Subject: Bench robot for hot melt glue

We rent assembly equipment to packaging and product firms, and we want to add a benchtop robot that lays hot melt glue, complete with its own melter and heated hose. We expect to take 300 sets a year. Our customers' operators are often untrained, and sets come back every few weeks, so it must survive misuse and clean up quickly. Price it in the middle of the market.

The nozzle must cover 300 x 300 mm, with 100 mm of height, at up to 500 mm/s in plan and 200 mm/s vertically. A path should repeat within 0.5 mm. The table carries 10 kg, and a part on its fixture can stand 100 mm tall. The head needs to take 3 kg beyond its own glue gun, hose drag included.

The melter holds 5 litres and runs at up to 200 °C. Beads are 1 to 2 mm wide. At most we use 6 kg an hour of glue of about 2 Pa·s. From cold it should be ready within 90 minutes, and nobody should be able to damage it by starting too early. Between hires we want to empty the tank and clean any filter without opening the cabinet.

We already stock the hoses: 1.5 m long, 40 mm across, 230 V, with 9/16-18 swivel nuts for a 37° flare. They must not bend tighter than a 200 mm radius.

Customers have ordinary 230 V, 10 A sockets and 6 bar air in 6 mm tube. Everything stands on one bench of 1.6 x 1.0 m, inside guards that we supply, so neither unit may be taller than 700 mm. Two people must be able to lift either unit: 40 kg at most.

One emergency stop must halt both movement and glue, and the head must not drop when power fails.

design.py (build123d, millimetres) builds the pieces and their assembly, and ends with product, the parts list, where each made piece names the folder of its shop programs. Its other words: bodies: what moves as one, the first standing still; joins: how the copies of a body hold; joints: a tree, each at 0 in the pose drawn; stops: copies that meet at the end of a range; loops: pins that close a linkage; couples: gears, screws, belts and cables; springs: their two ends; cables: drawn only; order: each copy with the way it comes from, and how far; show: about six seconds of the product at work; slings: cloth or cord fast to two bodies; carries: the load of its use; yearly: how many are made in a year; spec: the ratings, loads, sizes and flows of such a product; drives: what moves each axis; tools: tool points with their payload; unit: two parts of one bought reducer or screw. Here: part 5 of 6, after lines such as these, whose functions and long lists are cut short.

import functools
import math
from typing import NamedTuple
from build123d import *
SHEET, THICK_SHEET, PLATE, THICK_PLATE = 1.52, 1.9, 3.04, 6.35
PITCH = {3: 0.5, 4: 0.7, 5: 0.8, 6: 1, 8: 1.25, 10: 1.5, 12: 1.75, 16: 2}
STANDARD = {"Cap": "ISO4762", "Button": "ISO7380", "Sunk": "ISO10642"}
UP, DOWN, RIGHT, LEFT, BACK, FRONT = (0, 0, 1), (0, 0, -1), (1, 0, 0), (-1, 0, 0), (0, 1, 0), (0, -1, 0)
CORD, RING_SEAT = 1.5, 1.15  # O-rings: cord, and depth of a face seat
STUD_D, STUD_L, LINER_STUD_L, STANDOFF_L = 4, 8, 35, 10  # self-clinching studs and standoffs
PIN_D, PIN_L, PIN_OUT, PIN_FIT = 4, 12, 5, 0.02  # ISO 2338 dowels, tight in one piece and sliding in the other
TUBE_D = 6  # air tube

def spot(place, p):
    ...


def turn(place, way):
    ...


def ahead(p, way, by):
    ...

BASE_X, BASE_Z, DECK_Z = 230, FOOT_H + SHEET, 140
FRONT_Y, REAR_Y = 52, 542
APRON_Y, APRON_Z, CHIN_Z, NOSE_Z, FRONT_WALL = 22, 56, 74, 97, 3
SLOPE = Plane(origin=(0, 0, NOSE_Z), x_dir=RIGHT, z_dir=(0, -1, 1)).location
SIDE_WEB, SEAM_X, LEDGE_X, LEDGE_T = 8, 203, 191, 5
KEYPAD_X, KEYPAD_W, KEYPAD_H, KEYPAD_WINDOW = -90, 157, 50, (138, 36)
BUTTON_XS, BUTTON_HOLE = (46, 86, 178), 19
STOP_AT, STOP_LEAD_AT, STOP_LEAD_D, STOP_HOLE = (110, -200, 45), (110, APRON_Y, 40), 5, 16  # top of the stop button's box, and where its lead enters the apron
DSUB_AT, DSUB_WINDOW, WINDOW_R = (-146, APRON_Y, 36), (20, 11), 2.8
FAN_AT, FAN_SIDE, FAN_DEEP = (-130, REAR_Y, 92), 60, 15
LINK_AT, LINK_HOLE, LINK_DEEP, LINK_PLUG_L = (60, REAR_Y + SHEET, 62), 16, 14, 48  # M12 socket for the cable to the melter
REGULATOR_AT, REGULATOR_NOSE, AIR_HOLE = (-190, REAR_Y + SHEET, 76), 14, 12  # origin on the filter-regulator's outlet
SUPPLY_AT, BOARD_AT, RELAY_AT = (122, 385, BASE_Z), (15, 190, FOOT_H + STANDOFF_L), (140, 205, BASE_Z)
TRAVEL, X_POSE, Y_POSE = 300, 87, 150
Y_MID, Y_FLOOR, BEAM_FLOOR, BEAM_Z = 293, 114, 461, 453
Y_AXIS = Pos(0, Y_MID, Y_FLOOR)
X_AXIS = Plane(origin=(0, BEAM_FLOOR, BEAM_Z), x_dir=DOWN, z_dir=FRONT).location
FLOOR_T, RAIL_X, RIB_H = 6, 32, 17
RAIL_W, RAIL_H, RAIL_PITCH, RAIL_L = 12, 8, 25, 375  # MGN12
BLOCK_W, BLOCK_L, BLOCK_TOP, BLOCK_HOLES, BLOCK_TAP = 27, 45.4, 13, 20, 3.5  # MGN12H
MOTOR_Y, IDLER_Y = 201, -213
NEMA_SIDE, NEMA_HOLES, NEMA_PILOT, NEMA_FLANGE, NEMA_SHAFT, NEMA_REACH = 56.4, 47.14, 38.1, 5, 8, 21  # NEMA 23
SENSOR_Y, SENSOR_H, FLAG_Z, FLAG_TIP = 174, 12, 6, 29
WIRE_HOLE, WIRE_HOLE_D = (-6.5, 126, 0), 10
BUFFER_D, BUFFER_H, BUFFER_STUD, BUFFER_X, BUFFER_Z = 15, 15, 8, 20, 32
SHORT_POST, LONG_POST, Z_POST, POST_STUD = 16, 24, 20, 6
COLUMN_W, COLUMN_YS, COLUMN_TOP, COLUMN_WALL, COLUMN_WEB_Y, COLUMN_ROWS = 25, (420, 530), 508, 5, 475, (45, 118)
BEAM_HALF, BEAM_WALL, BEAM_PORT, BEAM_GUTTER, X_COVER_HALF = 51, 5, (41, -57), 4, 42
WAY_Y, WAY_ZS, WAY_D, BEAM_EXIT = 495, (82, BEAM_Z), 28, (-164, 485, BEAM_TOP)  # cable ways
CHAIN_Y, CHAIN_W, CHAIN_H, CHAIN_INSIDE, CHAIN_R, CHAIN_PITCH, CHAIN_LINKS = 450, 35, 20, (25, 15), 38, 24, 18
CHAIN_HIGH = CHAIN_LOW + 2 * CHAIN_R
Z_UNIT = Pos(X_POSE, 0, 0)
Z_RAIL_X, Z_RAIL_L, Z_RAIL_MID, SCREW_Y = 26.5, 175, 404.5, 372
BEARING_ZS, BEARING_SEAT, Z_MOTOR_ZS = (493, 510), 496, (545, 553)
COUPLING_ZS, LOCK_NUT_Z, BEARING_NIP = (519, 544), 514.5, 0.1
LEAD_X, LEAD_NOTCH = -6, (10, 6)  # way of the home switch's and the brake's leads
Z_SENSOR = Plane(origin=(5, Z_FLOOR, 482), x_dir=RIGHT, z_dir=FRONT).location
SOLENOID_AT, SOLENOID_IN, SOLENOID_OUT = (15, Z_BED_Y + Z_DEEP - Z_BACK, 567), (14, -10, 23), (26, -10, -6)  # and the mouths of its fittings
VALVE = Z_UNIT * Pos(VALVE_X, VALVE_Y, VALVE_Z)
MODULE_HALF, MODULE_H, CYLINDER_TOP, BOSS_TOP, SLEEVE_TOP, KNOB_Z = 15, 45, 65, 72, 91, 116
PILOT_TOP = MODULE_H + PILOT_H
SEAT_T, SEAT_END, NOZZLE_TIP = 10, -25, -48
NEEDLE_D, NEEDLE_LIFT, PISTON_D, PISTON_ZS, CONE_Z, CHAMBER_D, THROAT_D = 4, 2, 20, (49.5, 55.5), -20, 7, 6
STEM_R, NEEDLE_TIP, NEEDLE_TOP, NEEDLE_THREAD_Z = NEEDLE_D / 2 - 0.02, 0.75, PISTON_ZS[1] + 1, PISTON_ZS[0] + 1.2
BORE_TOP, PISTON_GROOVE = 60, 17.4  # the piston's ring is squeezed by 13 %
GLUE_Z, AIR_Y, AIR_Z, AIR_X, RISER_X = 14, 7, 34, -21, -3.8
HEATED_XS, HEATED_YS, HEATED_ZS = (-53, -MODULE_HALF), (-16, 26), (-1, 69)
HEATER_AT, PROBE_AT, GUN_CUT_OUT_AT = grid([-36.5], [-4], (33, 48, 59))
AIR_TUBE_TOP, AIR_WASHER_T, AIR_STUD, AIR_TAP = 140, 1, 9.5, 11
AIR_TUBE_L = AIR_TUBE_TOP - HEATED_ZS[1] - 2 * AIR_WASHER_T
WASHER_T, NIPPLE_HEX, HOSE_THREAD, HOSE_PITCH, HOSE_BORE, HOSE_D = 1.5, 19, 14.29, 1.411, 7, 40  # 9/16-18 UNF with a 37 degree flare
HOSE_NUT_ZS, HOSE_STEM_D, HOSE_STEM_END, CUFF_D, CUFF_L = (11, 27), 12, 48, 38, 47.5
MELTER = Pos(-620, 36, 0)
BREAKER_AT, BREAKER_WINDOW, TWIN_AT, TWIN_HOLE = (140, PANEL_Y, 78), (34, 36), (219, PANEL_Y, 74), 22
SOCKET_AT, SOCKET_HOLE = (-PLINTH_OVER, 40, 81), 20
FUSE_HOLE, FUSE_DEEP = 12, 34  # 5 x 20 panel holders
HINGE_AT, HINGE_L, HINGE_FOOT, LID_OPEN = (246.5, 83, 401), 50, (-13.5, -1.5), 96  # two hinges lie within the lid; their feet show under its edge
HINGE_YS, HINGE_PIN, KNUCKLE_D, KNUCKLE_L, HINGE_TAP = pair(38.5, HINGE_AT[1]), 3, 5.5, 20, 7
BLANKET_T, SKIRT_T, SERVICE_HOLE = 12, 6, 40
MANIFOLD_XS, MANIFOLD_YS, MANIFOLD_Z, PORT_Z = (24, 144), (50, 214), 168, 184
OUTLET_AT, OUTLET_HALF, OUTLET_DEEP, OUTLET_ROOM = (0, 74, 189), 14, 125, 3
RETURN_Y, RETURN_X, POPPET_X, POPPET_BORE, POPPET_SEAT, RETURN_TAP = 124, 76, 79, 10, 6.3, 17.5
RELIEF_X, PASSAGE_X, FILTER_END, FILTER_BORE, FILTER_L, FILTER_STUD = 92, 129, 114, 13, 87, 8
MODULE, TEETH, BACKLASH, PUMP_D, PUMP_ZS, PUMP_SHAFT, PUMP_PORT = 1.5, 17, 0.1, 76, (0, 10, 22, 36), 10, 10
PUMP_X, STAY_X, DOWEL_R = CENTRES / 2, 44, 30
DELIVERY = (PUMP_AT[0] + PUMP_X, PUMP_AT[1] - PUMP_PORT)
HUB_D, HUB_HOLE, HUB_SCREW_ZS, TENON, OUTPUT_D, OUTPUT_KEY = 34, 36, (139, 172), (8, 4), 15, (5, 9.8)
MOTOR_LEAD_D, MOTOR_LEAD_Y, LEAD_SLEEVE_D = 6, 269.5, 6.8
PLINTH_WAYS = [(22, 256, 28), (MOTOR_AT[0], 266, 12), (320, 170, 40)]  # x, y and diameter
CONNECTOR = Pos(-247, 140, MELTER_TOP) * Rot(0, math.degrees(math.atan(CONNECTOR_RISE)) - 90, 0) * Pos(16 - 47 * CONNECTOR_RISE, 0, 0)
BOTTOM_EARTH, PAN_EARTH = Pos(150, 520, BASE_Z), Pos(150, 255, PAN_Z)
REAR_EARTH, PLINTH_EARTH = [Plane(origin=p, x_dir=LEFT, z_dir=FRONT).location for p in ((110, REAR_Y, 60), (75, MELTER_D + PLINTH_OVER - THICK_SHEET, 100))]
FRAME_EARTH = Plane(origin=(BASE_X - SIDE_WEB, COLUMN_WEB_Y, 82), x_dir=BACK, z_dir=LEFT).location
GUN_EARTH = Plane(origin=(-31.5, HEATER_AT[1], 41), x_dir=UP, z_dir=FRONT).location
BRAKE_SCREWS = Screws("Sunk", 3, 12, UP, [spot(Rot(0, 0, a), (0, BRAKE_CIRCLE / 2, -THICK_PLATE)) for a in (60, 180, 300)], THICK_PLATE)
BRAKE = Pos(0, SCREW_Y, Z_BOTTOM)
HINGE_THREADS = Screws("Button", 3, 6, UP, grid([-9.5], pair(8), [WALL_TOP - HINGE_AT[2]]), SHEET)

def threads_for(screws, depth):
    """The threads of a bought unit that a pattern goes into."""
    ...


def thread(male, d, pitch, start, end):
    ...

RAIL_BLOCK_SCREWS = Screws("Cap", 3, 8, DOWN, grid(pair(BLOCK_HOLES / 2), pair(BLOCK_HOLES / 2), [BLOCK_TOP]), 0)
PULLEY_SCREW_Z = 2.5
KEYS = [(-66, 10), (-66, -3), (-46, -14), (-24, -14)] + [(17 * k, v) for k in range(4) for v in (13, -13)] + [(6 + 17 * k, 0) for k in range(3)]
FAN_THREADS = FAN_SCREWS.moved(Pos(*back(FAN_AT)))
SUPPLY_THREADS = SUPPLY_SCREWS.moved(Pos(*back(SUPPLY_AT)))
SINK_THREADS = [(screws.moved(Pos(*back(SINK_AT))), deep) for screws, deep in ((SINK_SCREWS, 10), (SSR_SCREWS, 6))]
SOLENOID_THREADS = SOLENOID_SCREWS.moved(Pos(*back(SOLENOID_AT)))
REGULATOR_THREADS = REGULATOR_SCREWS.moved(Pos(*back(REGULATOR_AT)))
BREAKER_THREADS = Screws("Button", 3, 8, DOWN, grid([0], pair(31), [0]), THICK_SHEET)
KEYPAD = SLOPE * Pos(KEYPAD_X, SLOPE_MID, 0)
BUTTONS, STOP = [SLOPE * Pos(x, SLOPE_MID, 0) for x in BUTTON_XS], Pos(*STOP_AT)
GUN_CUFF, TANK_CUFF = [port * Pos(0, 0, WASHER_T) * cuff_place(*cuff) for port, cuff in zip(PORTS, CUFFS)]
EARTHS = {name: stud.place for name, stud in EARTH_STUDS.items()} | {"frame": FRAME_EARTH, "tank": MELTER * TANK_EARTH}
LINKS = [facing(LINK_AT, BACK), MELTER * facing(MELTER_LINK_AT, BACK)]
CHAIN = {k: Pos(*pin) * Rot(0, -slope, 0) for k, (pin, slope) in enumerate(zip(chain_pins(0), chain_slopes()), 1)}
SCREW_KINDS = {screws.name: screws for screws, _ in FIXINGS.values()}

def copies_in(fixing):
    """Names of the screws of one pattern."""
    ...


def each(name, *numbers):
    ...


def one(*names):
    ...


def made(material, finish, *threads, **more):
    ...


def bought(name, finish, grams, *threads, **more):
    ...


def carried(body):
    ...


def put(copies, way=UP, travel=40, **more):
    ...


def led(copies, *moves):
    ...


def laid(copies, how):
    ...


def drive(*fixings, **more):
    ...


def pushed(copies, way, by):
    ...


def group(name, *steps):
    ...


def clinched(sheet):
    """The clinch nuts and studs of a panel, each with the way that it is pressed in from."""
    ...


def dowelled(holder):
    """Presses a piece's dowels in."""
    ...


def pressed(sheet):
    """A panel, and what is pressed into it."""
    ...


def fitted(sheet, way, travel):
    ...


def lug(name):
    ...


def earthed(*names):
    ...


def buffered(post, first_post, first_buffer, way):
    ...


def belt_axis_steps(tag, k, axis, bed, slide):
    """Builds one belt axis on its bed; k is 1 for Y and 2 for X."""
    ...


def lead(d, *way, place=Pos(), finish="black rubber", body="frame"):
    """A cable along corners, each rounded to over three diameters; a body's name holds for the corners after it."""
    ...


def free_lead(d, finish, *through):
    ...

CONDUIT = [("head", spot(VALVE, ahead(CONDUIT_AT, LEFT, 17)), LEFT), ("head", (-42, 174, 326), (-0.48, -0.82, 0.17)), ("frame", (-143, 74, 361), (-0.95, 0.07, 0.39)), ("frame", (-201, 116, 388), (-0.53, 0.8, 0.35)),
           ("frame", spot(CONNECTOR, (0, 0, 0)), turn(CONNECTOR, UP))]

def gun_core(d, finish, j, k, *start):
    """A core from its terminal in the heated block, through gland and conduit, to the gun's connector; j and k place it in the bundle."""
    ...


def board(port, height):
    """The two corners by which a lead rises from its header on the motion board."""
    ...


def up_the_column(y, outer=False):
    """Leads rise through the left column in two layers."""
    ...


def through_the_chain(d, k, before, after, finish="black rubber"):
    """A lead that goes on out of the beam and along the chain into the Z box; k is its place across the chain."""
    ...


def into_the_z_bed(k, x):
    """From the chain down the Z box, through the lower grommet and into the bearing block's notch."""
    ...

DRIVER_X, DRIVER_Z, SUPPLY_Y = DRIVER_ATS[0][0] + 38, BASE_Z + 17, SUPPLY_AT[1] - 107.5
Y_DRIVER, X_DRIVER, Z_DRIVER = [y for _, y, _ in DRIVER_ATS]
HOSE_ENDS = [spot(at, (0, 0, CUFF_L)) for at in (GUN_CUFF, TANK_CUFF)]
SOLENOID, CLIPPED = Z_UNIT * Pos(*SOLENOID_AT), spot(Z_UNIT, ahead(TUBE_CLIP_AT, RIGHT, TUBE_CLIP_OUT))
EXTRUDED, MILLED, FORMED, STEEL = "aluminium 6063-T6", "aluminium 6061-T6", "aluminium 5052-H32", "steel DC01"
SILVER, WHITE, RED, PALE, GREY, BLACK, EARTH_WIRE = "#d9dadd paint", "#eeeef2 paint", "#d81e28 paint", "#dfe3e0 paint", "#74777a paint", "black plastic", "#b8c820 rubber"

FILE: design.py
LONG_GUIDE, SHORT_GUIDE = f"MGN12H linear guide, {RAIL_L} long", f"MGN12H linear guide, {Z_RAIL_L} long"
XY_MOTOR, Z_MOTOR_NAME = "NEMA 23 stepper motor 57 x 56, 1.8 deg, 1.2 N m, 3 A", "NEMA 23 stepper motor 57 x 41, 1.8 deg, 0.55 N m, 2 A"
BALL_SCREW, GEARMOTOR = "ball screw SFU1210, 222 long, ends machined", "induction motor 230 V 90 W with tachogenerator and 25:1 spur gearhead, 90 mm"
KEYPAD_NAME, STOP_NAME, ROCKER_NAME = "operator keypad with display, I2C 5 V", "emergency stop button in a yellow box with two fixing holes, 2 NC, 24 V 3 A, on a 2 m lead", "rocker switch KCD4, two poles, 250 V 16 A"
TWIN_NAME, HINGE_NAME = "twin push button 22 mm with lamp, NO and NC, 230 V 6 A", f"concealed lid hinge {HINGE_L} long, stainless"
CHAIN_NAME = f"cable chain {CHAIN_INSIDE[1]} x {CHAIN_INSIDE[0]}, R{CHAIN_R}, {CHAIN_LINKS} links, with end brackets"
HOSE_NAME = "heated hose 1.5 m, 230 V 150 W, with Pt100 and thermal cut-out: cuff and 9/16-18 swivel nut"
BRAKE_NAME, OLDHAM = "spring-applied power-off brake 39 x 14, 0.32 N m, 24 V 5 W, hub with D bore 8", "Oldham coupling 34 x 56, stainless with bronze disc, 20 N m, keyed bores 10 and 15"
CONTROLLER_NAME = "PID temperature controller 48 x 48, 230 V, Pt100 in, relay drive and alarm contact out"

PIECES = {
    "Front panel": made(EXTRUDED, SILVER), "Cheek": made(FORMED, SILVER), "Left side member": made(EXTRUDED, SILVER), "Right side member": made(EXTRUDED, SILVER),
    "Cross bar": made(MILLED, "aluminium"), "Deck cover": made(FORMED, "#b9bcbf paint"), "Bottom panel": made(STEEL, "zinc steel"), "Rear panel": made(STEEL, SILVER),
    "Y bed": made(EXTRUDED, "aluminium"), "Y cover": made(EXTRUDED, "#b9bcbf paint"), "End block": made(MILLED, "aluminium"), "End plate": made(FORMED, SILVER), "Saddle": made(MILLED, "aluminium"),
    "Tensioner": made("mild steel S235", "blackened steel"), "Idler spacer": made("brass C360", "brass"),
    "Belt jaw": made(MILLED, "aluminium"), "Belt plate": made("mild steel S235", "zinc steel"), "Home flag": made(STEEL, "zinc steel"),
    "Left column": made(EXTRUDED, SILVER), "Right column": made(EXTRUDED, SILVER), "Column cap": made(FORMED, SILVER), "Beam": made(EXTRUDED, SILVER),
    "X cover": made(FORMED, SILVER), "Beam cover": made(FORMED, SILVER), "Carriage": made(MILLED, "aluminium"),
    "Z bed": made(EXTRUDED, SILVER), "Z box": made(EXTRUDED, SILVER), "Z top cap": made(FORMED, SILVER), "Z bottom cap": made(FORMED, SILVER), "Z box floor": made(FORMED, SILVER), "Z cover": made(FORMED, SILVER),
    "Z slider": made(MILLED, "aluminium"), "Z flag": made(STEEL, "zinc steel"), "Bearing block": made(MILLED, "aluminium"), "Retainer": made("mild steel S235", "zinc steel"), "Z motor plate": made(MILLED, "aluminium"),
    "Screw spacer": made("free-cutting steel 11SMnPb30", "blackened steel"), "Z plate": made(MILLED, WHITE), "Motion board": made("FR4", "green plastic"),
    "Post foot": made(MILLED, WHITE), "Valve post": made("stainless steel 303", "stainless steel"), "Valve clamp": made(MILLED, "#1c1c1c anodised aluminium"), "Thermal spacer": made("mica sheet", "#2c2420 plastic"),
    "Heated block": made(MILLED, "aluminium", thread(False, 8, 1, (AIR_X, AIR_Y, HEATED_ZS[1]), (AIR_X, AIR_Y, HEATED_ZS[1] - AIR_TAP)), thread(False, 14, 1.5, (HEATED_XS[0], 0, GLUE_Z), (HEATED_XS[0] + 13, 0, GLUE_Z))),
    "Block cover": made("stainless steel 304", "#6f7072 stainless steel"), "Air tube": made("stainless steel 303", "stainless steel", thread(True, 8, 1, -AIR_STUD, -2), thread(True, 8, 1, AIR_TUBE_L + AIR_STUD, AIR_TUBE_L + 2)),
    "Module body": made(MILLED, "#9a9fa3 anodised aluminium", thread(False, 12, 1, PILOT_TOP, PILOT_TOP - 7.5)), "Air cylinder": made(MILLED, "#1c1c1c anodised aluminium", thread(False, 12, 1, BOSS_TOP, BORE_TOP)),
    "Needle": made("stainless steel 420", "stainless steel", thread(True, 3, 0.5, NEEDLE_TOP, NEEDLE_THREAD_Z)), "Piston": made("brass C360", "brass", thread(False, 3, 0.5, *PISTON_ZS)),
    "Stem bush": made("phosphor bronze", "bronze"), "Seal gland": made("brass C360", "brass", thread(True, 12, 1, PILOT_TOP - 6, PILOT_TOP)),
    "Spring sleeve": made("stainless steel 303", "stainless steel", thread(True, 12, 1, BOSS_TOP - 10, BOSS_TOP - 2)), "Stroke knob": made(MILLED, "#1c1c1c anodised aluminium"),
    "Knob spring": made("stainless steel 304", "stainless steel"), "Closing spring": made("stainless steel 304", "stainless steel"),
    "Valve seat": made("brass C360", "brass", thread(True, 14, 1, SEAT_END, -SEAT_T - 2)), "Nozzle": made("brass C360", "brass"), "Nozzle nut": made("brass C360", "brass", thread(False, 14, 1, SEAT_END + 9, SEAT_END - 1)),
    "Hose nipple": made("stainless steel 303", "stainless steel", thread(True, 14, 1.5, -12, -3), thread(True, HOSE_THREAD, HOSE_PITCH, 20, 11)),
    "Plinth": made(STEEL, GREY), "Pan": made(STEEL, GREY), "Front wall": made(STEEL, RED), "Rear wall": made(STEEL, RED), "Tower front": made(STEEL, PALE), "Tower rear": made(STEEL, PALE),
    "Service panel": made(STEEL, RED), "Partition": made(STEEL, RED), "Louvre panel": made(STEEL, PALE), "Shell top": made(STEEL, RED), "Tower cap": made(STEEL, PALE), "Lid": made(STEEL, PALE),
    "Hood": made(STEEL, PALE), "Hood end": made(STEEL, RED), "Lid liner": made("stainless steel 304", "stainless steel"), "Pump guard": made("stainless steel 304", "stainless steel"),
    "Tank": made("aluminium A356", "dark grey paint"), "Tank post": made("stainless steel 303", "stainless steel"),  # the tank's coat is PTFE, not paint
    "Manifold": made(MILLED, "aluminium", *[thread(False, d, pitch, at, ahead(at, RIGHT, deep)) for d, pitch, at, deep in (
        (14, 1.5, OUTLET_AT, 13), (20, 1.5, (MANIFOLD_XS[0], DELIVERY[1], PORT_Z), 14), (16, PITCH[16], (MANIFOLD_XS[0], RETURN_Y, PORT_Z), RETURN_TAP))]),
    "Filter plug": made("brass C360", "brass", thread(True, 20, 1.5, -12, -3)), "Return poppet": made("stainless steel 303", "stainless steel"),
    "Pump base": made("ductile iron", "steel"), "Pump ring": made("ductile iron", "steel"), "Pump cover": made("ductile iron", "steel", thread(False, 8, 1.25, (STAY_X, 0, PUMP_ZS[3]), (STAY_X, 0, PUMP_ZS[2]))),
    "Drive gear": made("case-hardening steel 16MnCr5", "steel"), "Idler gear": made("case-hardening steel 16MnCr5", "steel"), "Pump shaft": made("alloy steel 42CrMo4", "steel"), "Idler pin": made("alloy steel 42CrMo4", "steel"),
    "Pump stay": made("stainless steel 303", "stainless steel", thread(True, 8, 1.25, PUMP_ZS[3] - 11, PUMP_ZS[3] - 2.5)), "Pump plate": made(MILLED, "aluminium"),
    "Motor spacer": made("stainless steel 303", "stainless steel"),  # the four pass 0.17 W/K; with screws, shaft and blanket, the gearhead stays near 70 C
}
for name, entry in PIECES.items():
    entry["folder"] = name.lower().replace(" ", "_")
PIECES |= {name: {"bought": f"{STANDARD[s.head]} M{s.d}x{s.length}", "finish": "blackened steel" if s.head == "Cap" and s.d == 5 else "stainless steel"} for name, s in SCREW_KINDS.items() if s.head in STANDARD}
PIECES |= {name: bought(f"button head screw M{s.d}x{s.length} with captive toothed washer", "stainless steel", round(0.009 * s.d ** 2 * (s.length + 1), 1), thread(True, s.d, PITCH[s.d], 0, -s.length)) for name, s in SCREW_KINDS.items() if s.head == "Earthing"}
PIECES |= {name: {"bought": size} for name, size in {
    "Pulley set screw": "ISO4026 M4x5", "Heater set screw": "ISO4026 M3x10", "Coupling set screw": "ISO4026 M5x6", "Pressure screw": "ISO4026 M16x30", "Pressure lock nut": "ISO4035 M16", "Screw lock nut": "ISO4035 M8x1",
    "Idler inner ring": "BEARING 625", "Idler outer ring": "BEARING 625", "Screw inner ring": "BEARING 608", "Screw outer ring": "BEARING 608", "Pump dowel": "ISO2338 5x32", "Dowel": f"ISO2338 {PIN_D}x{PIN_L}",
    "Clinch nut M3": "CLINCH M3", "Clinch nut M4": "CLINCH M4", "Clinch stud": f"STUD M{STUD_D}x{STUD_L}", "Standoff": f"STANDOFF M3x{STANDOFF_L}",
    "Nut M3": "ISO4032 M3", "Earth nut": "ISO4032 M4", "Strap nut": "ISO4032 M4", "Liner nut": "ISO4032 M4", "Hinge nut": "ISO4032 M4", "Supply washer": "ISO7089 M4", "Strap washer": "ISO7089 M4"}.items()}
PIECES |= {name: {"bought": f"STUD M{STUD_D}x{length}", "finish": PALE} for name, length in (("Liner stud", LINER_STUD_L), ("Hinge stud", STUD_L))}  # their flush heads take the lid's paint
PIECES |= {name: bought(f"grommet for a {hole:g} mm hole in a {wall:g} mm wall", "black rubber", grams, material=f"rubber {rubber}" if rubber else "silicone") for name, hole, wall, grams, rubber in (
    ("Grommet", WIRE_HOLE_D, FLOOR_T, 0.5, "EPDM"), ("Base grommet", WAY_D, SIDE_WEB + COLUMN_WALL, 2.5, "EPDM"), ("Beam grommet", WAY_D, BEAM_WALL, 1.2, "EPDM"),
    ("Tank grommet", PLINTH_WAYS[0][2], THICK_SHEET, 0.7, ""), ("Motor grommet", PLINTH_WAYS[1][2], THICK_SHEET, 0.3, ""), ("Tower grommet", PLINTH_WAYS[2][2], THICK_SHEET, 1, "EPDM"))}
PIECES |= {name: {"bought": f"ORING {bore}x{CORD}", "material": "rubber FKM"} for name, bore in (("Piston ring", 17), ("Cylinder ring", 21), ("Port ring", 5), ("Face ring", 10), ("Poppet ring", 7), ("Bush ring", 7))}
PIECES |= {
    "Robot foot": bought("rubber foot 30 x 16 with steel washer", "black rubber", 14), "Melter foot": bought("rubber foot 24 x 10 with steel washer", "black rubber", 6),
    "Keypad": bought(KEYPAD_NAME, "#1d2226 plastic", 78), "Keypad display": bought(KEYPAD_NAME, "#565e5a plastic", 2), "Keypad key": bought(KEYPAD_NAME, "#b7c6d6 plastic", 0.2),
    "Push button": bought("metal push button 19 mm, momentary, 24 V 2 A", "stainless steel", 18, thread(True, BUTTON_HOLE, 1, 0, -14)), "Button nut": bought("panel nut M19x1", "stainless steel", 3, thread(False, BUTTON_HOLE, 1, 0, 3)),
    "Stop switch": bought(STOP_NAME, "#f0c010 plastic", 110), "Stop mushroom": bought(STOP_NAME, "#d8141e plastic", 5),
    "Stop gland": bought("cable gland M16x1.5 for a 5 mm lead", BLACK, 6, thread(True, STOP_HOLE, 1.5, 0, -9)), "Stop nut": bought("panel nut M16x1.5", BLACK, 1, thread(False, STOP_HOLE, 1.5, 0, 3)),
    "Mains switch": bought(ROCKER_NAME, BLACK, 12, material="PA6"), "Mains rocker": bought(ROCKER_NAME, "#c01018 plastic", 2), "Pendant socket": bought("D-sub DE-9 socket, solder cups", "steel", 7),
    "Robot inlet": bought("IEC C14 inlet with T4 A fuse, 250 V", BLACK, 18), "Melter inlet": bought("IEC C14 inlet with T10 A fuse, 250 V", BLACK, 18),
    "Fuse holder": bought("panel fuse holder 5 x 20 with T2 A fuse, 250 V", BLACK, 6, thread(True, FUSE_HOLE, 1, 0, -12)), "Fuse nut": bought("panel nut M12x1", BLACK, 0.5, thread(False, FUSE_HOLE, 1, 0, 3)),
    "Fan": bought("fan 60 x 15, 24 V 2 W", BLACK, 45, *threads_for(FAN_THREADS, FAN_DEEP)),
    "Power supply": bought("power supply LRS-350-24, 110 to 230 V in, 24 V 14.6 A", "aluminium", 760, *threads_for(SUPPLY_THREADS, 6)),
    "Stepper driver": bought("stepper driver DM542, 24 V 4.2 A", "#22262a plastic", 230), "Safety relay": bought("safety relay with reset, 24 V coil, 1 NO at once and 2 NO delayed 0.5 s, 6 A", "#e0b020 plastic", 180),
    "Earth lug": bought("earth lug M4 with toothed washer, 1.5 mm2", "brass", 1), "Gun earth lug": bought("earth lug M3 with toothed washer, 0.75 mm2", "brass", 0.8),
    "Rail": bought(LONG_GUIDE, "steel", 244), "Rail block": bought(LONG_GUIDE, "steel", 54, *threads_for(RAIL_BLOCK_SCREWS, BLOCK_TAP)),
    "Z rail": bought(SHORT_GUIDE, "steel", 114), "Z rail block": bought(SHORT_GUIDE, "steel", 54, *threads_for(RAIL_BLOCK_SCREWS, BLOCK_TAP)),
    "Buffer": bought(f"rubber buffer {BUFFER_D} x {BUFFER_H}, 55 Shore, with M4 stud", "black rubber", 6, thread(True, 4, 0.7, 0, -BUFFER_STUD)),
    **{name: bought(f"hexagon spacer M4 x {length}, male and female, steel", "zinc steel", round(0.43 * length, 1), thread(True, 4, 0.7, 0, -POST_STUD), thread(False, 4, 0.7, length, length - BUFFER_STUD - 2))
       for name, length in (("Buffer post", SHORT_POST), ("Long buffer post", LONG_POST), ("Z buffer post", Z_POST))},
    "Stepper": bought(XY_MOTOR, "black paint", 560), "Stepper rotor": bought(XY_MOTOR, "steel", 160), "Z stepper": bought(Z_MOTOR_NAME, "black paint", 370), "Z stepper rotor": bought(Z_MOTOR_NAME, "steel", 100),
    "Pulley": bought("timing pulley HTD 3M, 24 teeth, 15 wide, bore 8", "aluminium", 20, thread(False, 4, 0.7, (-9, 0, PULLEY_SCREW_Z), (-4, 0, PULLEY_SCREW_Z))),
    "Idler": bought("timing idler HTD 3M, 24 teeth, 15 wide, bore 16", "aluminium", 10),
    "Belt": bought("timing belt HTD 3M, 15 wide, steel cord, 900 long", "black rubber", 32, material="TPU"), "Home switch": bought("slotted optical switch, 5 to 24 V, NPN", BLACK, 8),
    **{name: bought(CHAIN_NAME, BLACK, grams, material="PA6") for name, grams in (("Cable chain link", 8), ("Chain anchor", 6), ("Chain bracket", 10))},
    "Ball screw": bought(BALL_SCREW, "steel", 165, thread(True, 8, 1, BEARING_ZS[1] + 2, COUPLING_ZS[0])), "Ball nut": bought(BALL_SCREW, "steel", 130),
    "Z coupling": bought("clamp coupling 20 x 25, bores 6 and 8", "aluminium", 16), "Z brake": bought(BRAKE_NAME, "blackened steel", 90, *threads_for(BRAKE_SCREWS, 7)), "Z brake rotor": bought(BRAKE_NAME, "steel", 10),
    "Solenoid valve": bought("solenoid valve 3/2, 24 V 3 W, 8 bar, with push-in fittings for 6 mm tube", "aluminium", 110, *threads_for(SOLENOID_THREADS, 6)),
    "Air regulator": bought("air filter-regulator with gauge, 0.5 to 7 bar, with push-in fittings for 6 mm tube", "#34383c plastic", 170, *threads_for(REGULATOR_THREADS, 8)),
    "Tube clip": bought("stand-off clip for 6 mm tube", BLACK, 2, material="PA6"),
    "Link socket": bought("panel socket M12, 4 poles, 60 V 4 A", "chrome", 18, thread(True, LINK_HOLE, 1, 0, -LINK_DEEP), thread(True, 12, 1, 3, 13)), "Link nut": bought("lock nut M16x1, brass", "chrome", 3, thread(False, LINK_HOLE, 1, 0, 3)),
    "Link plug": bought("cable plug M12, 4 poles, 60 V 4 A", BLACK, 14, thread(False, 12, 1, 4, 13)),
    "Gun heater": bought("cartridge heater 10 x 25, 230 V 200 W", "stainless steel", 10), "Gun probe": bought("temperature sensor Pt100 with sleeved two-core lead, M4", "stainless steel", 1.6, thread(True, 4, 0.7, 0, -10)),
    "Gun cut-out": bought("thermal cut-out, opens at 232 C, 250 V 2 A, M3 stud", "white plastic", 2, thread(True, 3, 0.5, 0, -4.5)), "Air washer": bought("sealing ring 8 x 10 x 1, copper", "copper", 0.2),
    "Conduit gland": bought("gland for flexible steel conduit, M12x1.5", "stainless steel", 14, thread(True, 12, 1.5, 0, -6)), "Air fitting": bought("metal push-in fitting for 6 mm tube, M8x1 female", "chrome", 14, thread(False, 8, 1, 0, AIR_TAP)),
    "U-cup": bought("U-cup seal 4 x 8 x 3, FKM", "black rubber", 0.2, material="rubber FKM"), "Stroke screw": bought("threaded rod M4, 65 long, stainless", "stainless steel", 5, thread(True, 4, 0.7, 0, 65)),
    "Inlet screen": bought("thimble screen, 100 mesh, stainless", "stainless steel", 3), "Glue filter": bought("filter element 13 x 87 on a perforated core, 60 mesh, stainless, with M6 stud", "stainless steel", 22, thread(True, 6, 1, 0, -FILTER_STUD)),
    "Nipple washer": bought("sealing ring DIN 7603 A14 x 18, copper", "copper", 1), "Filter washer": bought("sealing ring DIN 7603 A20 x 26, copper", "copper", 3), "Passage washer": bought("sealing ring DIN 7603 A16 x 20, copper", "copper", 1.5),
    "Hose nut": bought(HOSE_NAME, "stainless steel", 40, thread(False, HOSE_THREAD, HOSE_PITCH, HOSE_NUT_ZS[0], 20)), "Hose end": bought(HOSE_NAME, BLACK, 410), "Melter hose end": bought(HOSE_NAME, BLACK, 410),
    "Gun connector": bought("round plastic connector, 5 poles, 250 V 10 A, plug and socket", BLACK, 70, material="PA6"), "Hose socket": bought("round panel socket, 9 poles, 250 V 10 A", BLACK, 25, thread(True, SOCKET_HOLE, 1, 0, -16), thread(True, 20, 1, 3, 14)),
    "Socket nut": bought("panel nut M20x1", "zinc steel", 4, thread(False, SOCKET_HOLE, 1, 0, 4)), "Hose plug": bought("round cable plug, 9 poles, 250 V 10 A, with cord clamp", BLACK, 45, thread(False, 20, 1, 4, 14)),
    "Fixed leaf": bought(HINGE_NAME, "stainless steel", 48, *threads_for(HINGE_THREADS, HINGE_TAP)), "Lid leaf": bought(HINGE_NAME, "stainless steel", 20), "Star knob": bought("star knob 40, M6, phenolic", BLACK, 20, thread(False, 6, 1, 0, 13)),
    "Lid pad": bought("self-adhesive silicone pad 16 x 4", "black rubber", 1, material="silicone"), "Lid strap": bought("check strap of aramid webbing 12 x 1, with two eyelets", "#c8a838 plastic", 2, material="aramid webbing"),
    "Temperature controller": bought(CONTROLLER_NAME, "#b4b8b6 plastic", 146), "Controller display": bought(CONTROLLER_NAME, "#1d2226 plastic", 3), "Controller key": bought(CONTROLLER_NAME, "#34383c plastic", 0.1),
    "Panel clip": bought("panel clip for a 48 x 48 controller", "white plastic", 8),
    "Breaker": bought("circuit breaker, two poles, 230 V 10 A, panel mounting", "#30343a plastic", 210, *threads_for(BREAKER_THREADS, 8)),
    "Twin button": bought(TWIN_NAME, BLACK, 55, thread(True, TWIN_HOLE, 1, 0, -14)), "Start key": bought(TWIN_NAME, "#30d860 plastic", 2), "Stop key": bought(TWIN_NAME, "#f0401c plastic", 2), "Pump lamp": bought(TWIN_NAME, "#d8d8cc plastic", 2),
    "Twin nut": bought("panel nut M22x1", BLACK, 3, thread(False, TWIN_HOLE, 1, 0, 5)), "Speed controller": bought("motor speed controller US-52, 230 V 90 W, with capacitor", "#25272b plastic", 330),
    "Heat sink": bought("heat sink for three solid-state relays, 150 x 69 x 30, tapped M4", "aluminium", 395, *[t for tapped in SINK_THREADS for t in threads_for(*tapped)], material=EXTRUDED),
    "Heater relay": bought("solid-state relay 230 V 25 A", BLACK, 95), "Contactor": bought("contactor 230 V 9 A with two auxiliary contacts", "#c8c8c0 plastic", 330), "Terminal strip": bought("terminal strip, 12 ways, 600 V 25 A", BLACK, 110),
    "Soak timer": bought("on-delay timer 230 V, 3 to 60 min, contact 5 A", "#c8c8c0 plastic", 110), "Link relay": bought("interface relay, 24 V coil with diode, contact 250 V 6 A", "#3a62a8 plastic", 50),
    "Tank jacket": bought("glass fibre blanket 12 thick, foil faced", "#202020 plastic", 220, material="glass fibre felt"), "Floor blanket": bought("glass fibre blanket 12 thick", "white plastic", 90, material="glass fibre felt"),
    "Top blanket": bought("glass fibre blanket 12 thick, foil faced, cut to shape", "#b8b8b8 plastic", 45, material="glass fibre felt"), "Lid blanket": bought("glass fibre blanket 30 thick", "white plastic", 60, material="glass fibre felt"),
    "Neck seal": bought("silicone channel seal 8 x 14, 230 C, joined to a ring", "#a03020 rubber", 48, material="silicone"), "Blanking plug": bought(f"blind grommet for a {SERVICE_HOLE} mm hole in a {SHEET:g} mm wall", "black rubber", 5, material="silicone"),
    "Tank heater": bought("cartridge heater 16 x 150 with flange, 230 V 700 W", "stainless steel", 150), "Tank probe": bought("temperature sensor Pt100 with two-core lead, M6", "stainless steel", 10, thread(True, 6, 1, 0, -12)),
    "Cut-out": bought("thermal cut-out, opens at 232 C, 250 V 16 A, M4 stud", "white plastic", 10, thread(True, 4, 0.7, 0, -6)), "Warm-up thermostat": bought("thermostat, closes at 120 C, 250 V 10 A, M4 stud", "white plastic", 10, thread(True, 4, 0.7, 0, -6)),
    "Passage plug": bought("screw plug DIN 7604 M16x1.5", "zinc steel", 32, thread(True, 16, 1.5, 0, -12)), "Gear key": bought("parallel key DIN 6885 A 3 x 3 x 10", "steel", 0.7), "Coupling key": bought("parallel key DIN 6885 A 3 x 3 x 20", "steel", 1.4),
    **{name: bought(OLDHAM, "stainless steel", grams, thread(False, 5, 0.8, (0, -HUB_D / 2, z), (0, -bore / 2, z))) for name, grams, z, bore in zip(("Pump coupling", "Motor coupling"), (150, 130), HUB_SCREW_ZS, (PUMP_SHAFT, OUTPUT_D))},
    "Coupling disc": bought(OLDHAM, "bronze", 42),
    "Gearmotor": bought(GEARMOTOR, "#3a3c3e paint", 4500), "Gearmotor shaft": bought(GEARMOTOR, "steel", 200),
    "Motor lead sleeve": bought(f"silicone-coated glass sleeving, bore {MOTOR_LEAD_D}, 200 C, cut to length", "white rubber", 2, material="silicone"),
}

TABLE = one("Saddle", "Belt jaw", "Belt plate", "Home flag") + each("Rail block", 1, 2) + carried("table")
LID = one("Lid", "Star knob", "Lid liner", "Lid blanket") + each("Liner nut", 1, 2) + each("Lid leaf", 1, 2) + each("Hinge nut", 1, 2, 3, 4) + ["Strap washer-2", "Strap nut-2"] + [name for name, _ in clinched("Lid-1")] + copies_in("star knob")
ORDER = [
    # Base frame, with the nose and its controls
    put("Left side member-1"), put(each("Cross bar", 1, 2), RIGHT, 40), put("Right side member-1", RIGHT, 40), *drive("left bars", "right bars"), put(lug("frame"), LEFT, 10), *drive("frame earth"),
    *[step for holder in ("Left side member-1", "Right side member-1", "Cross bar-1", "Cross bar-2") for step in dowelled(holder)],
    group("nose", *pressed("Front panel-1"), *earthed("nose"), put(["Keypad-1", "Keypad display-1", *each("Keypad key", *range(1, len(KEYS) + 1))], turn(SLOPE, UP), 30), *drive("keypad"),
          put(each("Push button", 1, 2, 3), turn(SLOPE, UP), 45), put(each("Button nut", 1, 2, 3), turn(SLOPE, DOWN), 60), put("Stop gland-1", FRONT, 20), put("Stop nut-1", BACK, 20),
          put(one("Mains switch", "Mains rocker"), FRONT, 50), put("Pendant socket-1", FRONT, 40), *drive("socket")),
    put("@nose", FRONT, 60), put("Cheek-1", LEFT, 10), put("Cheek-2", RIGHT, 10), *drive("left cheek", "right cheek"),
    # Y axis
    group("y axis", *belt_axis_steps("y ", 1, Y_AXIS, "Y bed-1", "Saddle-1")), put("@y axis", UP, 110), *drive("bed", aside=pushed(TABLE, FRONT, 100)),
    put("Deck cover-1", UP, 3), put("Deck cover-2", UP, 3), *drive("decks"),
    group("front stop", put("End block-1"), *buffered("Buffer post", 1, 1, BACK)), group("rear stop", put("End block-2"), *buffered("Long buffer post", 1, 7, FRONT)),
    put("@front stop"), *drive("end block 1"), put("@rear stop"), *drive("end block 2"), put("Y cover-1"), put(each("End plate", 1, 2)), *drive("end plate 1", "y cover 1", "end plate 2", "y cover 2"),
    # Bridge
    put("Left column-1", LEFT, 20), *drive("left column"), put("Base grommet-1", RIGHT, 40), *buffered("Buffer post", 3, 3, RIGHT),
    group("x axis", *belt_axis_steps("x ", 2, X_AXIS, "Beam-1", "Carriage-1"), *dowelled("Beam-1"), *dowelled("Carriage-1")), put("@x axis", RIGHT, 40), *drive("left beam"),
    group("right column", put("Right column-1"), *buffered("Buffer post", 5, 5, LEFT)), put("@right column", RIGHT, 40), *drive("right column", "right beam"), put("Beam grommet-1", RIGHT, 10), put("Beam grommet-2", UP, 10),
    put(each("Column cap", 1, 3), UP, 10), put(each("Column cap", 2, 4), DOWN, 10), *drive(*(f"column cap {k}" for k in (1, 2, 3, 4))), put("X cover-1", FRONT, 30), *drive("x cover"),
    # Z unit
    group("z bed", put("Z bed-1"), *[put([f"Z rail-{k}", f"Z rail block-{k}"], FRONT, 70) for k in (1, 2)], *drive("z rails"), put("Home switch-3", FRONT, 70), *drive("z switch"), put(each("Grommet", 3, 4), BACK, 10),
          group("fixed bearing", put("Bearing block-1"), *[put([f"Screw inner ring-{k}", f"Screw outer ring-{k}"], UP, 20) for k in (1, 2)], put("Retainer-1", UP, 10), *drive("retainer"), put(each("Buffer", 11, 12), DOWN, 10)),
          put("@fixed bearing", FRONT, 70), *drive("bearing block"), put("Z motor plate-1", FRONT, 70), *drive("z motor plate"), put("Tube clip-1", RIGHT, 10), *drive("tube clip")),
    put("@z bed", FRONT, 30), *drive("z bed", aside=pushed(each("Z rail block", 1, 2), UP, 60)),
    group("slider", put("Z slider-1"), put("Z flag-1", UP, 100), *drive("z flag")), put("@slider", FRONT, 70), *drive("slider"),
    led(one("Ball screw", "Ball nut"), (0, 0, -158), (0, -120, 0)), *drive("ball nut"),
    led("Screw spacer-1", (0, 0, 25), (0, -60, 0)), led("Screw lock nut-1", (0, 0, 20), (0, -60, 0)), put("Z coupling-1", UP, 90),
    put(one("Z stepper", "Z stepper rotor"), UP, 70), *drive("z motor"),
    group("z foot", put("Z bottom cap-1"), put(one("Z brake", "Z brake rotor"), UP, 10), *drive("brake"), *buffered("Z buffer post", 1, 9, UP)),
    group("z box", put("Z box-1"), led("Solenoid valve-1", (-8, 0, 0), (0, -85, 0)), *drive("solenoid"), put("Z box floor-1", DOWN, 10), *drive("box floor")),
    put("@z box", BACK, 90), put("Z top cap-1", UP, 10), *drive("top cap"), put("@z foot", DOWN, 40), *drive("bottom cap"), put("Z cover-1", FRONT, 30), *drive("z cover"),
    group("chain", put("Chain anchor-1"), *[laid(name, "opened") for name in (*each("Cable chain link", *CHAIN), "Chain bracket-1")]),  # each nose springs open over the next link's pins
    put("@chain", BACK, 110), *drive("chain", "chain end"), put("Beam cover-1", BACK, 10), *drive("beam cover"),
    put("Z plate-1", FRONT, 20), *drive("z plate"), group("post", put("Post foot-1"), put("Valve post-1", FRONT, 20)), put("@post", FRONT, 20), *drive("post"),
    # Valve
    group("valve", put("Heated block-1"), put("Gun heater-1", FRONT, 45), put("Heater set screw-1", LEFT, 15), put(one("Gun probe", "Gun cut-out"), FRONT, 30), put("Gun earth lug-1", FRONT, 20), *drive("gun earth"), put("Conduit gland-1", LEFT, 10),
          put("Block cover-1", FRONT, 10), *drive("block cover"), put("Inlet screen-1", LEFT, 30), put("Nipple washer-1", LEFT, 5), put("Hose nipple-1", LEFT, 20),
          put("Air washer-1", UP, 5), put("Air tube-1", UP, 12), put("Air washer-2", UP, 12), put("Air fitting-1", UP, 12), put("Thermal spacer-1", LEFT, 45), put("Valve clamp-1", LEFT, 45), *drive("clamp"),
          group("module", put("Module body-1"), put("U-cup-1", UP, 30), group("bush", put("Stem bush-1"), laid("Bush ring-1", "opened"), put("U-cup-2", UP, 10)), put("@bush", UP, 25), put("Seal gland-1", UP, 12),
                put("Face ring-1", DOWN, 5), put("Valve seat-1", DOWN, 10), *drive("seat"),
                group("piston", put("Needle-1"), put("Piston-1", UP, 12), laid("Piston ring-1", "opened")), put("@piston", UP, 75), put("Cylinder ring-1", UP, 20), put("Air cylinder-1", UP, 20), *drive("cylinder"),
                put("Closing spring-1", UP, 25), put("Spring sleeve-1", UP, 25), put("Knob spring-1", UP, 10),
                group("knob", put("Stroke knob-1"), put("Stroke screw-1", DOWN, 10)), put("@knob", UP, 65),
                put("Nozzle-1", DOWN, 5), put("Nozzle nut-1", DOWN, 35), put(each("Port ring", 1, 2), LEFT, 5)),
          put("@module", RIGHT, 20), *drive("module")),
    put("@valve", FRONT, 50), *drive("top fixing", "side fixing"),
    # The robot's electrics
    group("tray", *pressed("Bottom panel-1"), put(each("Standoff", 1, 2, 3, 4), DOWN, 12), *earthed("bottom"), put(["Motion board-1", "Power supply-1", "Safety relay-1", *each("Stepper driver", 1, 2, 3)], UP, 20),
          put(each("Supply washer", 1, 2, 3, 4), DOWN, 5), *drive("board", "supply", "relay", "drivers")),
    put("@tray", DOWN, 80), *drive("bottom"), put(each("Robot foot", 1, 2, 3, 4), DOWN, 10), *drive("feet"),
    group("rear", *pressed("Rear panel-1"), *earthed("rear"), put("Robot inlet-1", BACK, 35), *drive("inlet"), put(each("Nut M3", 1, 2), FRONT, 30), put("Fan-1", FRONT, 10), *drive("fan"),
          put("Air regulator-1", BACK, 20), *drive("regulator"), put("Link socket-1", BACK, 20), put("Link nut-1", FRONT, 20)),
    put("@rear", BACK, 35), *drive("rear"),
    # Melter
    group("melter", *pressed("Plinth-1"), *earthed("plinth", "tank bay", "tower bay"), put(one("Tank grommet", "Motor grommet", "Tower grommet"), UP, 10),
          group("tank", put("Tank-1"),
                group("manifold", put("Manifold-1"), put("Passage washer-1", FRONT, 5), put("Passage plug-1", FRONT, 20), put("Passage washer-2", BACK, 5), put("Passage plug-2", BACK, 20),
                      group("filter", put("Filter plug-1"), put("Filter washer-1", RIGHT, 15), put("Glue filter-1", RIGHT, 12)), put("@filter", LEFT, 120),
                      group("poppet", put("Return poppet-1"), laid("Poppet ring-1", "opened")), put("@poppet", LEFT, 80), put("Closing spring-2", LEFT, 65), put("Pressure screw-1", LEFT, 40), put("Pressure lock nut-1", LEFT, 25),
                      put("Nipple washer-2", LEFT, 5), put("Hose nipple-2", LEFT, 20), put(each("Face ring", 3, 4), UP, 5)),
                put("@manifold", DOWN, 20), *drive("manifold"), put(each("Tank heater", 1, 2), LEFT, 195), *drive("heaters"), put(one("Tank probe", "Cut-out", "Warm-up thermostat"), LEFT, 55), put(lug("tank"), LEFT, 45), *drive("tank earth"),
                group("pump", put("Pump base-1"), put(each("Pump dowel", 1, 2), UP, 15), put("Pump ring-1", UP, 30),
                      group("drive gear", put("Pump shaft-1"), put("Gear key-1", RIGHT, 5), put("Drive gear-1", DOWN, 25)), put("@drive gear", UP, 40),
                      group("idler gear", put("Idler gear-1"), put("Idler pin-1", UP, 25)), put("@idler gear", UP, 40),
                      put("Pump cover-1", UP, 135), put("Coupling key-1", RIGHT, 10), put(one("Pump coupling", "Coupling disc", "Motor coupling"), UP, 40), put("Coupling set screw-1", FRONT, 15), put("Pump stay-1", UP, 15), put("Face ring-2", DOWN, 5)),
                put("@pump", UP, 170), *drive("pump"), group("pump plate", put("Pump plate-1"), put("Pump guard-1", DOWN, 10), *drive("guard")), put("@pump plate", UP, 130), *drive("pump plate", "stay"),
                put(each("Motor spacer", 1, 2, 3, 4), UP, 10), put("Top blanket-1", UP, 50), put(one("Gearmotor", "Gearmotor shaft"), UP, 45), *drive("gearmotor"), put("Coupling set screw-2", FRONT, 60), put("Motor lead sleeve-1", DOWN, 10)),
          put(each("Tank post", 1, 2, 3, 4), UP, 10), put("Floor blanket-1", UP, 60), put("@tank", UP, 50), *drive("tank"), laid("Tank jacket-1", "wound"),
          group("tower front", *pressed("Tower front-1"), *earthed("tower"),
                *[put([f"Temperature controller-{k}", f"Controller display-{k}", *each("Controller key", *range(4 * k - 3, 4 * k + 1))], FRONT, 85) for k in (1, 2, 3)], put(each("Panel clip", 1, 2, 3), BACK, 85)),
          *fitted("Front wall-1", FRONT, 30), *fitted("Rear wall-1", BACK, 30), *drive("walls"), put("Partition-1", RIGHT, 10), *drive("partition"),
          put("@tower front", FRONT, 90), *fitted("Tower rear-1", BACK, 30), *drive("tower walls"), put("Louvre panel-1", RIGHT, 10), *drive("louvre panel"),
          group("service panel", *pressed("Service panel-1"), *earthed("service"), put(each("Blanking plug", 1, 2), LEFT, 10)), put("@service panel", LEFT, 35), *drive("service panel"),
          led("Breaker-1", (0, 20, 0), (0, 0, -130)), *drive("breaker"), put(one("Twin button", "Start key", "Stop key", "Pump lamp"), FRONT, 55), led("Twin nut-1", (0, 50, 0), (0, 0, -100)),
          put("Speed controller-1", FRONT, 110), *drive("speed"), led("Nut M3-5", (0, 8, 0), (0, 0, -40)), led("Nut M3-6", (0, 110, 0), (0, 0, -130)), put("Hose socket-1", LEFT, 25), led("Socket nut-1", (20, 0, 0), (0, 0, -100)),
          put("Melter inlet-1", BACK, 35), *drive("melter inlet"), led(each("Nut M3", 3, 4), (0, -8, 0), (0, 0, -100)), put(each("Fuse holder", 1, 2), BACK, 45), led(each("Fuse nut", 1, 2), (0, -36, 0), (0, 0, -100)),
          put("Link socket-2", BACK, 20), led("Link nut-2", (0, -18, 0), (0, 0, -80)),
          group("top", *pressed("Shell top-1"), *earthed("top"), put(each("Lid pad", 1, 2, 3), UP, 10),
                group("lid", *pressed("Lid-1"), put("Star knob-1", UP, 10), *drive("star knob"), *[put([f"Fixed leaf-{k}", f"Lid leaf-{k}"], DOWN, 35) for k in (1, 2)], led(each("Hinge nut", 1, 2, 3, 4), (0, 0, -8), (-20, 0, 0), (0, 0, -30)),
                      put("Lid blanket-1", DOWN, 40), put("Lid liner-1", DOWN, 40), put(each("Liner nut", 1, 2), DOWN, 10),
                      put("Lid strap-1", DOWN, 40), led("Strap washer-2", (0, 0, -8), (-20, 0, 0), (0, 0, -30)), led("Strap nut-2", (0, 0, -8), (-20, 0, 0), (0, 0, -30))),
                put("@lid", UP, 30), *[led(name, (0, 0, 8), (-20, 0, 0), (0, 0, 30)) | {"aside": pushed(LID + each("Fixed leaf", 1, 2), UP, 120)} for name in one("Strap washer", "Strap nut")],  # the strap's foot is fastened with the lid held up
                *drive("hinge"), put("Neck seal-1", DOWN, 20)),
          put("@top", UP, 260), put("Tower cap-1", UP, 25), *drive("top", "tower cap", "tops rear"),
          group("hood", put("Hood-1"), *fitted("Hood end-1", FRONT, 20), *fitted("Hood end-2", BACK, 20), *drive("left hood ends", "right hood ends")), put("@hood", UP, 240), *drive("hood"),
          group("pan", *pressed("Pan-1"), *earthed("pan"), put(["Heat sink-1", "Contactor-1", "Soak timer-1", "Link relay-1", "Terminal strip-1"], UP, 30), *drive("sink", "contactor", "timer", "strip"), put(each("Heater relay", 1, 2, 3), UP, 10), *drive("solid relays"),
                put(each("Melter foot", 1, 2, 3, 4), DOWN, 10), *drive("melter feet")),
          put("@pan", DOWN, 90), *drive("left pan", "right pan")),
    put("@melter", LEFT, 50),
    # Hose, link and stop button
    put(["Hose nut-2", "Melter hose end-1"], LEFT, 20), put(one("Hose nut", "Hose end"), LEFT, 20), put("Hose plug-1", LEFT, 20), put("Gun connector-1", UP, 30), put(each("Link plug", 1, 2), BACK, 15), put(one("Stop switch", "Stop mushroom"), UP, 30),
]

# Robot supply: 230 V 2 A from the inlet (T4 A) through the two-pole rocker to the power supply. Earth: from the inlet to the bottom panel's stud, and on to the frame, the rear panel and the front panel.
#   24 V 14.6 A: direct to the motion board (0.7 A) and, by the board's header, the fan; through the safety relay to the drivers (3 + 3 + 2 A), and by the board to solenoid, brake and link (0.4 A).
#   5 V 0.5 A: from the board's converter to its controller, the keypad and the three home switches.
#   Y, X and Z motors: a DM542 each, 4 x 0.75 mm2, step and direction from the board. Home switches, the two left buttons, keypad and pendant socket: a header each on the board.
#   Stop button: both its contacts lie in the safety relay's coil; the relay cuts the solenoid and the link at once, and reports to the board, which brakes the motors and then lets the Z brake close.
#   After 0.5 s the relay's delayed contacts cut the drivers (Y on one, X and Z on the other) and the brake's coil, whatever the board does. The right-hand button resets it, and does nothing else.
#   Z brake: low-side output of the board, 0.21 A, switched on once the Z driver holds. Solenoid: low-side output of the board, 0.13 A.
#   Link, 4 x 0.34 mm2: two cores take the safety relay's 24 V to the melter's link relay, so that the stop button stops the pump; two bring the contactor's second auxiliary contact to the board, which runs no program without it.
#   Air: shop air to the filter-regulator (5 bar); 6 mm tube by column, beam and chain to the solenoid, and from it through the clip and a free loop to the valve.
# Melter supply: 230 V 8.5 A from its inlet (T10 A) through the two-pole breaker to the terminal strip. Earth: from the inlet to the pan's stud, and on to plinth, tank and, by the strip, motor, hose and gun.
#   Service panel, top and tower front have a wire each to the plinth; the toothed washers of the earthing screws bond the walls, partition, louvre panel, tower cap, hood and the robot's cheeks through their paint.
#   Tank (2 x 700 W), hose (150 W) and gun (200 W): a controller, a Pt100, a solid-state relay and a cut-out each; hose and gun share a T2 A fuse and the hose socket.
#   Soak: the warm-up thermostat and the tank controller's alarm contact, shut within 10 K of the set heat, feed the timer, which closes 30 minutes later; a full charge melts in 25.
#   Pump: twin button, timer and link relay in the contactor's coil; a T2 A fuse and the contactor feed the speed controller, and that the motor (0.9 A) and reads its tachogenerator.
CABLES = [
    free_lead(HOSE_D, "#2a2c2e plastic", ("frame", HOSE_ENDS[1], turn(TANK_CUFF, UP)), ("frame", (-818, 116, 230), (-0.82, 0.05, 0.57)), ("frame", (-884, 124, 350), UP), ("frame", (-796, 131, 538), (0.72, 0.03, 0.7)), ("frame", (-587, 140, 616), (1, 0.04, 0)),
              ("frame", (-385, 155, 546), (0.8, 0.12, -0.58)), ("frame", (-275, 186, 444), (0.69, 0.22, -0.7)), ("head", HOSE_ENDS[0], RIGHT)),  # heated hose
    free_lead(9, "stainless steel", *CONDUIT),  # gun conduit
    free_lead(10, "black rubber", ("frame", spot(CONNECTOR, (0, 0, 88)), turn(CONNECTOR, UP)), ("frame", (-400, 146, 435), (-1, 0.2, 0.12)), ("frame", (-432, 184, 437), BACK), ("frame", (-395, 222, 428), (1, 0.15, -0.2)), ("frame", (-255, 240, 404), (1, 0.1, -0.3)), ("head", ahead(HOSE_ENDS[0], (0, 0.8, 0.6), 14), (1, -0.3, -0.3))),  # gun lead of the hose
    free_lead(8, "black rubber", ("frame", ahead(HOSE_ENDS[1], (0, 0.6, -0.8), 14), (-1, 0.2, -0.25)), ("frame", (-800, 148, 158), (-1, 0.1, -0.08)), ("frame", (-930, 148, 150), (-1, -0.05, -0.12)), ("frame", (-1000, 115, 85), (0, -0.4, -1)), ("frame", (-915, 84, 35), (1, -0.1, 0.15)), ("frame", (-772, 76, 69), (1, 0, 0.2)), ("frame", spot(MELTER, ahead(SOCKET_AT, LEFT, 60)), RIGHT)),  # supply lead of the hose
    lead(5, *[spot(LINKS[0], (0, 0, LINK_PLUG_L + k)) for k in (0, 25)], (20, 660, 3), (-420, 660, 3), (-590, 480, 3), *[spot(LINKS[1], (0, 0, LINK_PLUG_L + k)) for k in (25, 0)]),  # link
    # Air
    through_the_chain(TUBE_D, 9, [ahead(REGULATOR_AT, FRONT, REGULATOR_NOSE - 12), *up_the_column(497.5, True)], [spot(SOLENOID, ahead(SOLENOID_IN, LEFT, 12))], "#3a78c8 plastic"),
    free_lead(TUBE_D, "clear", *lead(TUBE_D, spot(SOLENOID, ahead(SOLENOID_OUT, LEFT, 12)), spot(SOLENOID, ahead(SOLENOID_OUT, RIGHT, 25)), ahead(CLIPPED, BACK, 20), ahead(CLIPPED, FRONT, 15), body="carriage")["through"],
              ("head", spot(Z_UNIT, (50, 240, 530)), (-0.4, -0.7, -0.6)), *[("head", spot(VALVE, (AIR_X, AIR_Y, AIR_TUBE_TOP + z)), DOWN) for z in (36, 17)]),  # PTFE; the loop is still slack with Z down
    # Robot
    lead(6, (150, REAR_Y + SHEET - 24, 85), (150, 490, 85), (185, 465, 62), (185, 110, 62), (158, 80, 42), (158, APRON_Y + 20, 42)),
    lead(6, (145, APRON_Y + 20, 42), (145, 95, 42), (173, 140, 30), (173, SUPPLY_Y, 30)),
    lead(3, (158, REAR_Y + SHEET - 24, 75), (158, 503, 75), (175, 503, 50), (175, 528, 45), (150, 528, 45), (150, 528, BASE_Z + 3.6), finish=EARTH_WIRE),
    lead(3, spot(BOTTOM_EARTH, (1.8, 8.5, 2)), (178, 528.5, BASE_Z + 2), (186, 505, 40), (205, COLUMN_WEB_Y, 50), spot(FRAME_EARTH, (0, 30, 1.8)), spot(FRAME_EARTH, (0, 11, 1.8)), finish=EARTH_WIRE),
    lead(3, spot(BOTTOM_EARTH, (-1.8, 8.5, 2)), (122, 528.5, BASE_Z + 2), spot(REAR_EARTH, (0, 28, 1.8)), spot(REAR_EARTH, (0, 11, 1.8)), finish=EARTH_WIRE),
    lead(3, spot(BOTTOM_EARTH, (1.8, 6.5, 2)), (184, 524, BASE_Z + 2), (184, 110, BASE_Z + 2), spot(EARTHS["nose"], (0, 45, 1.8)), spot(EARTHS["nose"], (0, 11, 1.8)), finish=EARTH_WIRE),
    lead(4, ahead(LINK_AT, FRONT, LINK_DEEP), (LINK_AT[0], 480, LINK_AT[2]), (LINK_AT[0], 260, 78), *board("melter", 78)[::-1], finish="grey rubber"),
    lead(4, (130, SUPPLY_Y, 30), (130, 256, 30), (130, 256, 60), (130, RELAY_AT[1] + 30, 60), finish="red rubber"),
    lead(3, (90, SUPPLY_Y, 30), (90, 260, 30), (75, 250, 55), *board("supply", 55)[::-1], finish="red rubber"),
    *[lead(4, (RELAY_AT[0] - 22.5, 205 + 8 * k, 62), (-40 + 7 * k, 205 + 8 * k, 68), (-40 + 7 * k, y + 5, 52), (-75, y + 5, DRIVER_Z), (DRIVER_X, y + 5, DRIVER_Z), finish="red rubber") for k, y in ((1, X_DRIVER), (2, Z_DRIVER))],
    lead(4, (RELAY_AT[0] - 22.5, Y_DRIVER + 5, 62), (-50, Y_DRIVER + 5, 68), (-80, Y_DRIVER + 5, DRIVER_Z), (DRIVER_X, Y_DRIVER + 5, DRIVER_Z), finish="red rubber"),
    lead(3, (RELAY_AT[0] - 22.5, 226, 48), (90, 226, 48), (70, 215, 60), *board("stop", 60)[::-1]),
    lead(STOP_LEAD_D, *[(STOP_LEAD_AT[0], y, z) for y, z in ((STOP_AT[1] + 27, 15), (-150, 15), (-115, 3), (-60, 3), (-20, STOP_LEAD_AT[2]), (90, STOP_LEAD_AT[2]))], (128, 140, 60), (128, RELAY_AT[1] - 30, 60)),  # stop button; 2 m long, drawn short
    *[lead(3, spot(at, (0, 0, -30)), spot(at, (0, 0, -75)), (at.position.X, 120 - 4 * k, 58 - 4 * k), *board(f"button {k + 1}", 58 - 4 * k)[::-1]) for k, at in enumerate(BUTTONS[:2])],
    lead(3, spot(BUTTONS[2], (0, 0, -30)), spot(BUTTONS[2], (0, 0, -58)), (152, 125, 68), (152, RELAY_AT[1] - 30, 60)),
    lead(4, spot(KEYPAD, (0, 0, -12)), spot(KEYPAD, (0, 0, -78)), (KEYPAD_X, 112, 60), *board("keypad", 60)[::-1], finish="grey rubber"),
    lead(4, ahead(DSUB_AT, BACK, 9), (DSUB_AT[0], 100, DSUB_AT[2]), (-70, 125, 50), *board("serial", 50)[::-1], finish="grey rubber"),
    *[lead(1.5, *[ahead(p, (1, -1, 0), k) for p in ((FAN_AT[0] + 30 - k, REAR_Y - 8, 70), (-70, REAR_Y - 8, 70), (-50, 500, 30), (-8, 420, 30), (3, 260, 45), *board("fan", 45)[::-1])], finish=colour) for k, colour in ((-1, "red rubber"), (1, "black rubber"))],
    lead(3, *board("y driver", 50), (-70, Y_DRIVER - 30, 50), (-85, Y_DRIVER - 30, DRIVER_Z), (DRIVER_X, Y_DRIVER - 30, DRIVER_Z), finish="grey rubber"),
    *[lead(3, *board(port, z), (x, 240, z), (x, y - 30, DRIVER_Z + 8), (DRIVER_X + 14, y - 30, DRIVER_Z), (DRIVER_X, y - 30, DRIVER_Z), finish="grey rubber") for port, x, y, z in (("x driver", -68, X_DRIVER, 48), ("z driver", -60, Z_DRIVER, 44))],
    lead(5, (DRIVER_X, Y_DRIVER + 30, DRIVER_Z), (-78, Y_DRIVER + 30, DRIVER_Z), (-78, 262, 66), (-12, 400, 66), (-12, Y_MID + MOTOR_Y - NEMA_SIDE / 2, 62)),
    lead(3, *board("y home", 60), (-6.5, 380, 72), (-6.5, Y_MID + WIRE_HOLE[1], 72), (-6.5, Y_MID + WIRE_HOLE[1], Y_FLOOR + 7), (-6.5, Y_MID + SENSOR_Y - 22, Y_FLOOR + 2), finish="grey rubber"),
    lead(5, (DRIVER_X, X_DRIVER + 30, DRIVER_Z), (-80, X_DRIVER + 30, DRIVER_Z), (-80, 385, 64), (-160, 458, 68), *up_the_column(494.5), (MOTOR_Y - NEMA_SIDE / 2, 505, BEAM_Z)),
    lead(3, *board("x home", 54), (45, 300, 58), (20, 425, 70), (-60, 460, 72), (-120, 501.9, 82), *up_the_column(501.9), (WIRE_HOLE[1], 490, BEAM_Z + 6.5), (WIRE_HOLE[1], BEAM_FLOOR - 7, BEAM_Z + 6.5), (SENSOR_Y - 22, BEAM_FLOOR - 2, BEAM_Z + 6.5), finish="grey rubber"),
    through_the_chain(5, -9.5, [(DRIVER_X, Z_DRIVER + 30, DRIVER_Z), (-72, Z_DRIVER + 30, DRIVER_Z), (-72, 489.3, 82), *up_the_column(489.3)], [(X_POSE + 25, CHAIN_Y - 9.5, CHAIN_HIGH), (X_POSE, 425, 580), (X_POSE, SCREW_Y + NEMA_SIDE / 2, 580)]),
    through_the_chain(3, -5, [*board("z home", 58), (50, 300, 62), (24, 427, 73), (-58, 463, 75), (-120, 498.7, 86), *up_the_column(498.7)], [*into_the_z_bed(-5, LEAD_X + 1.6), spot(Z_UNIT * Z_SENSOR, (-8.5, 0, 1.6))], "grey rubber"),
    through_the_chain(3, -1.5, [*board("brake", 52), (36, 300, 50), (8, 421, 56), (-66, 455, 58), (-120, 489.5, 76), *up_the_column(489.5, True)],
                      [*into_the_z_bed(-1.5, LEAD_X - 1.6), *[spot(Z_UNIT * BRAKE, (LEAD_X - 1.6, y, z)) for y, z in ((28, 170), (28, 7), (17.5, 7))]]),
    through_the_chain(3, 2, [*board("solenoid", 50), (30, 300, 56), (14, 423, 68), (-62, 457, 70), (-120, 492.7, 76), *up_the_column(492.7, True)],
                      [spot(SOLENOID, p) for p in ((-37, -17, SOLENOID_IN[2]), (-37, -13, -23), (-11, -13, -23))]),
    # Gun
    *[gun_core(1.2, "PTFE", j, -1.5, start, ahead(start, FRONT, deep)) for start, deep, j in ((ahead(HEATER_AT, LEFT, 2), 6, 1.5), (ahead(GUN_CUT_OUT_AT, (-2, -6, 0), 1), 4.5, -1.5))],
    gun_core(2.5, "white silicone", 0, 2.2, ahead(PROBE_AT, FRONT, 3), ahead(PROBE_AT, FRONT, 7)),  # the sensor's two cores, sleeved against the mains cores
    lead(1.2, *[ahead(p, way, 1) for p, way in ((HEATER_AT, (2, 0, 0)), (HEATER_AT, (2, -9, 0)), (PROBE_AT, (6, -10.5, 0)), (GUN_CUT_OUT_AT, (2, -10.5, 0)), (GUN_CUT_OUT_AT, (2, -6, 0)))], place=VALVE, body="head", finish="PTFE"),
    gun_core(1.5, EARTH_WIRE, 0, 0, spot(GUN_EARTH, (0, 10, 1.8))),
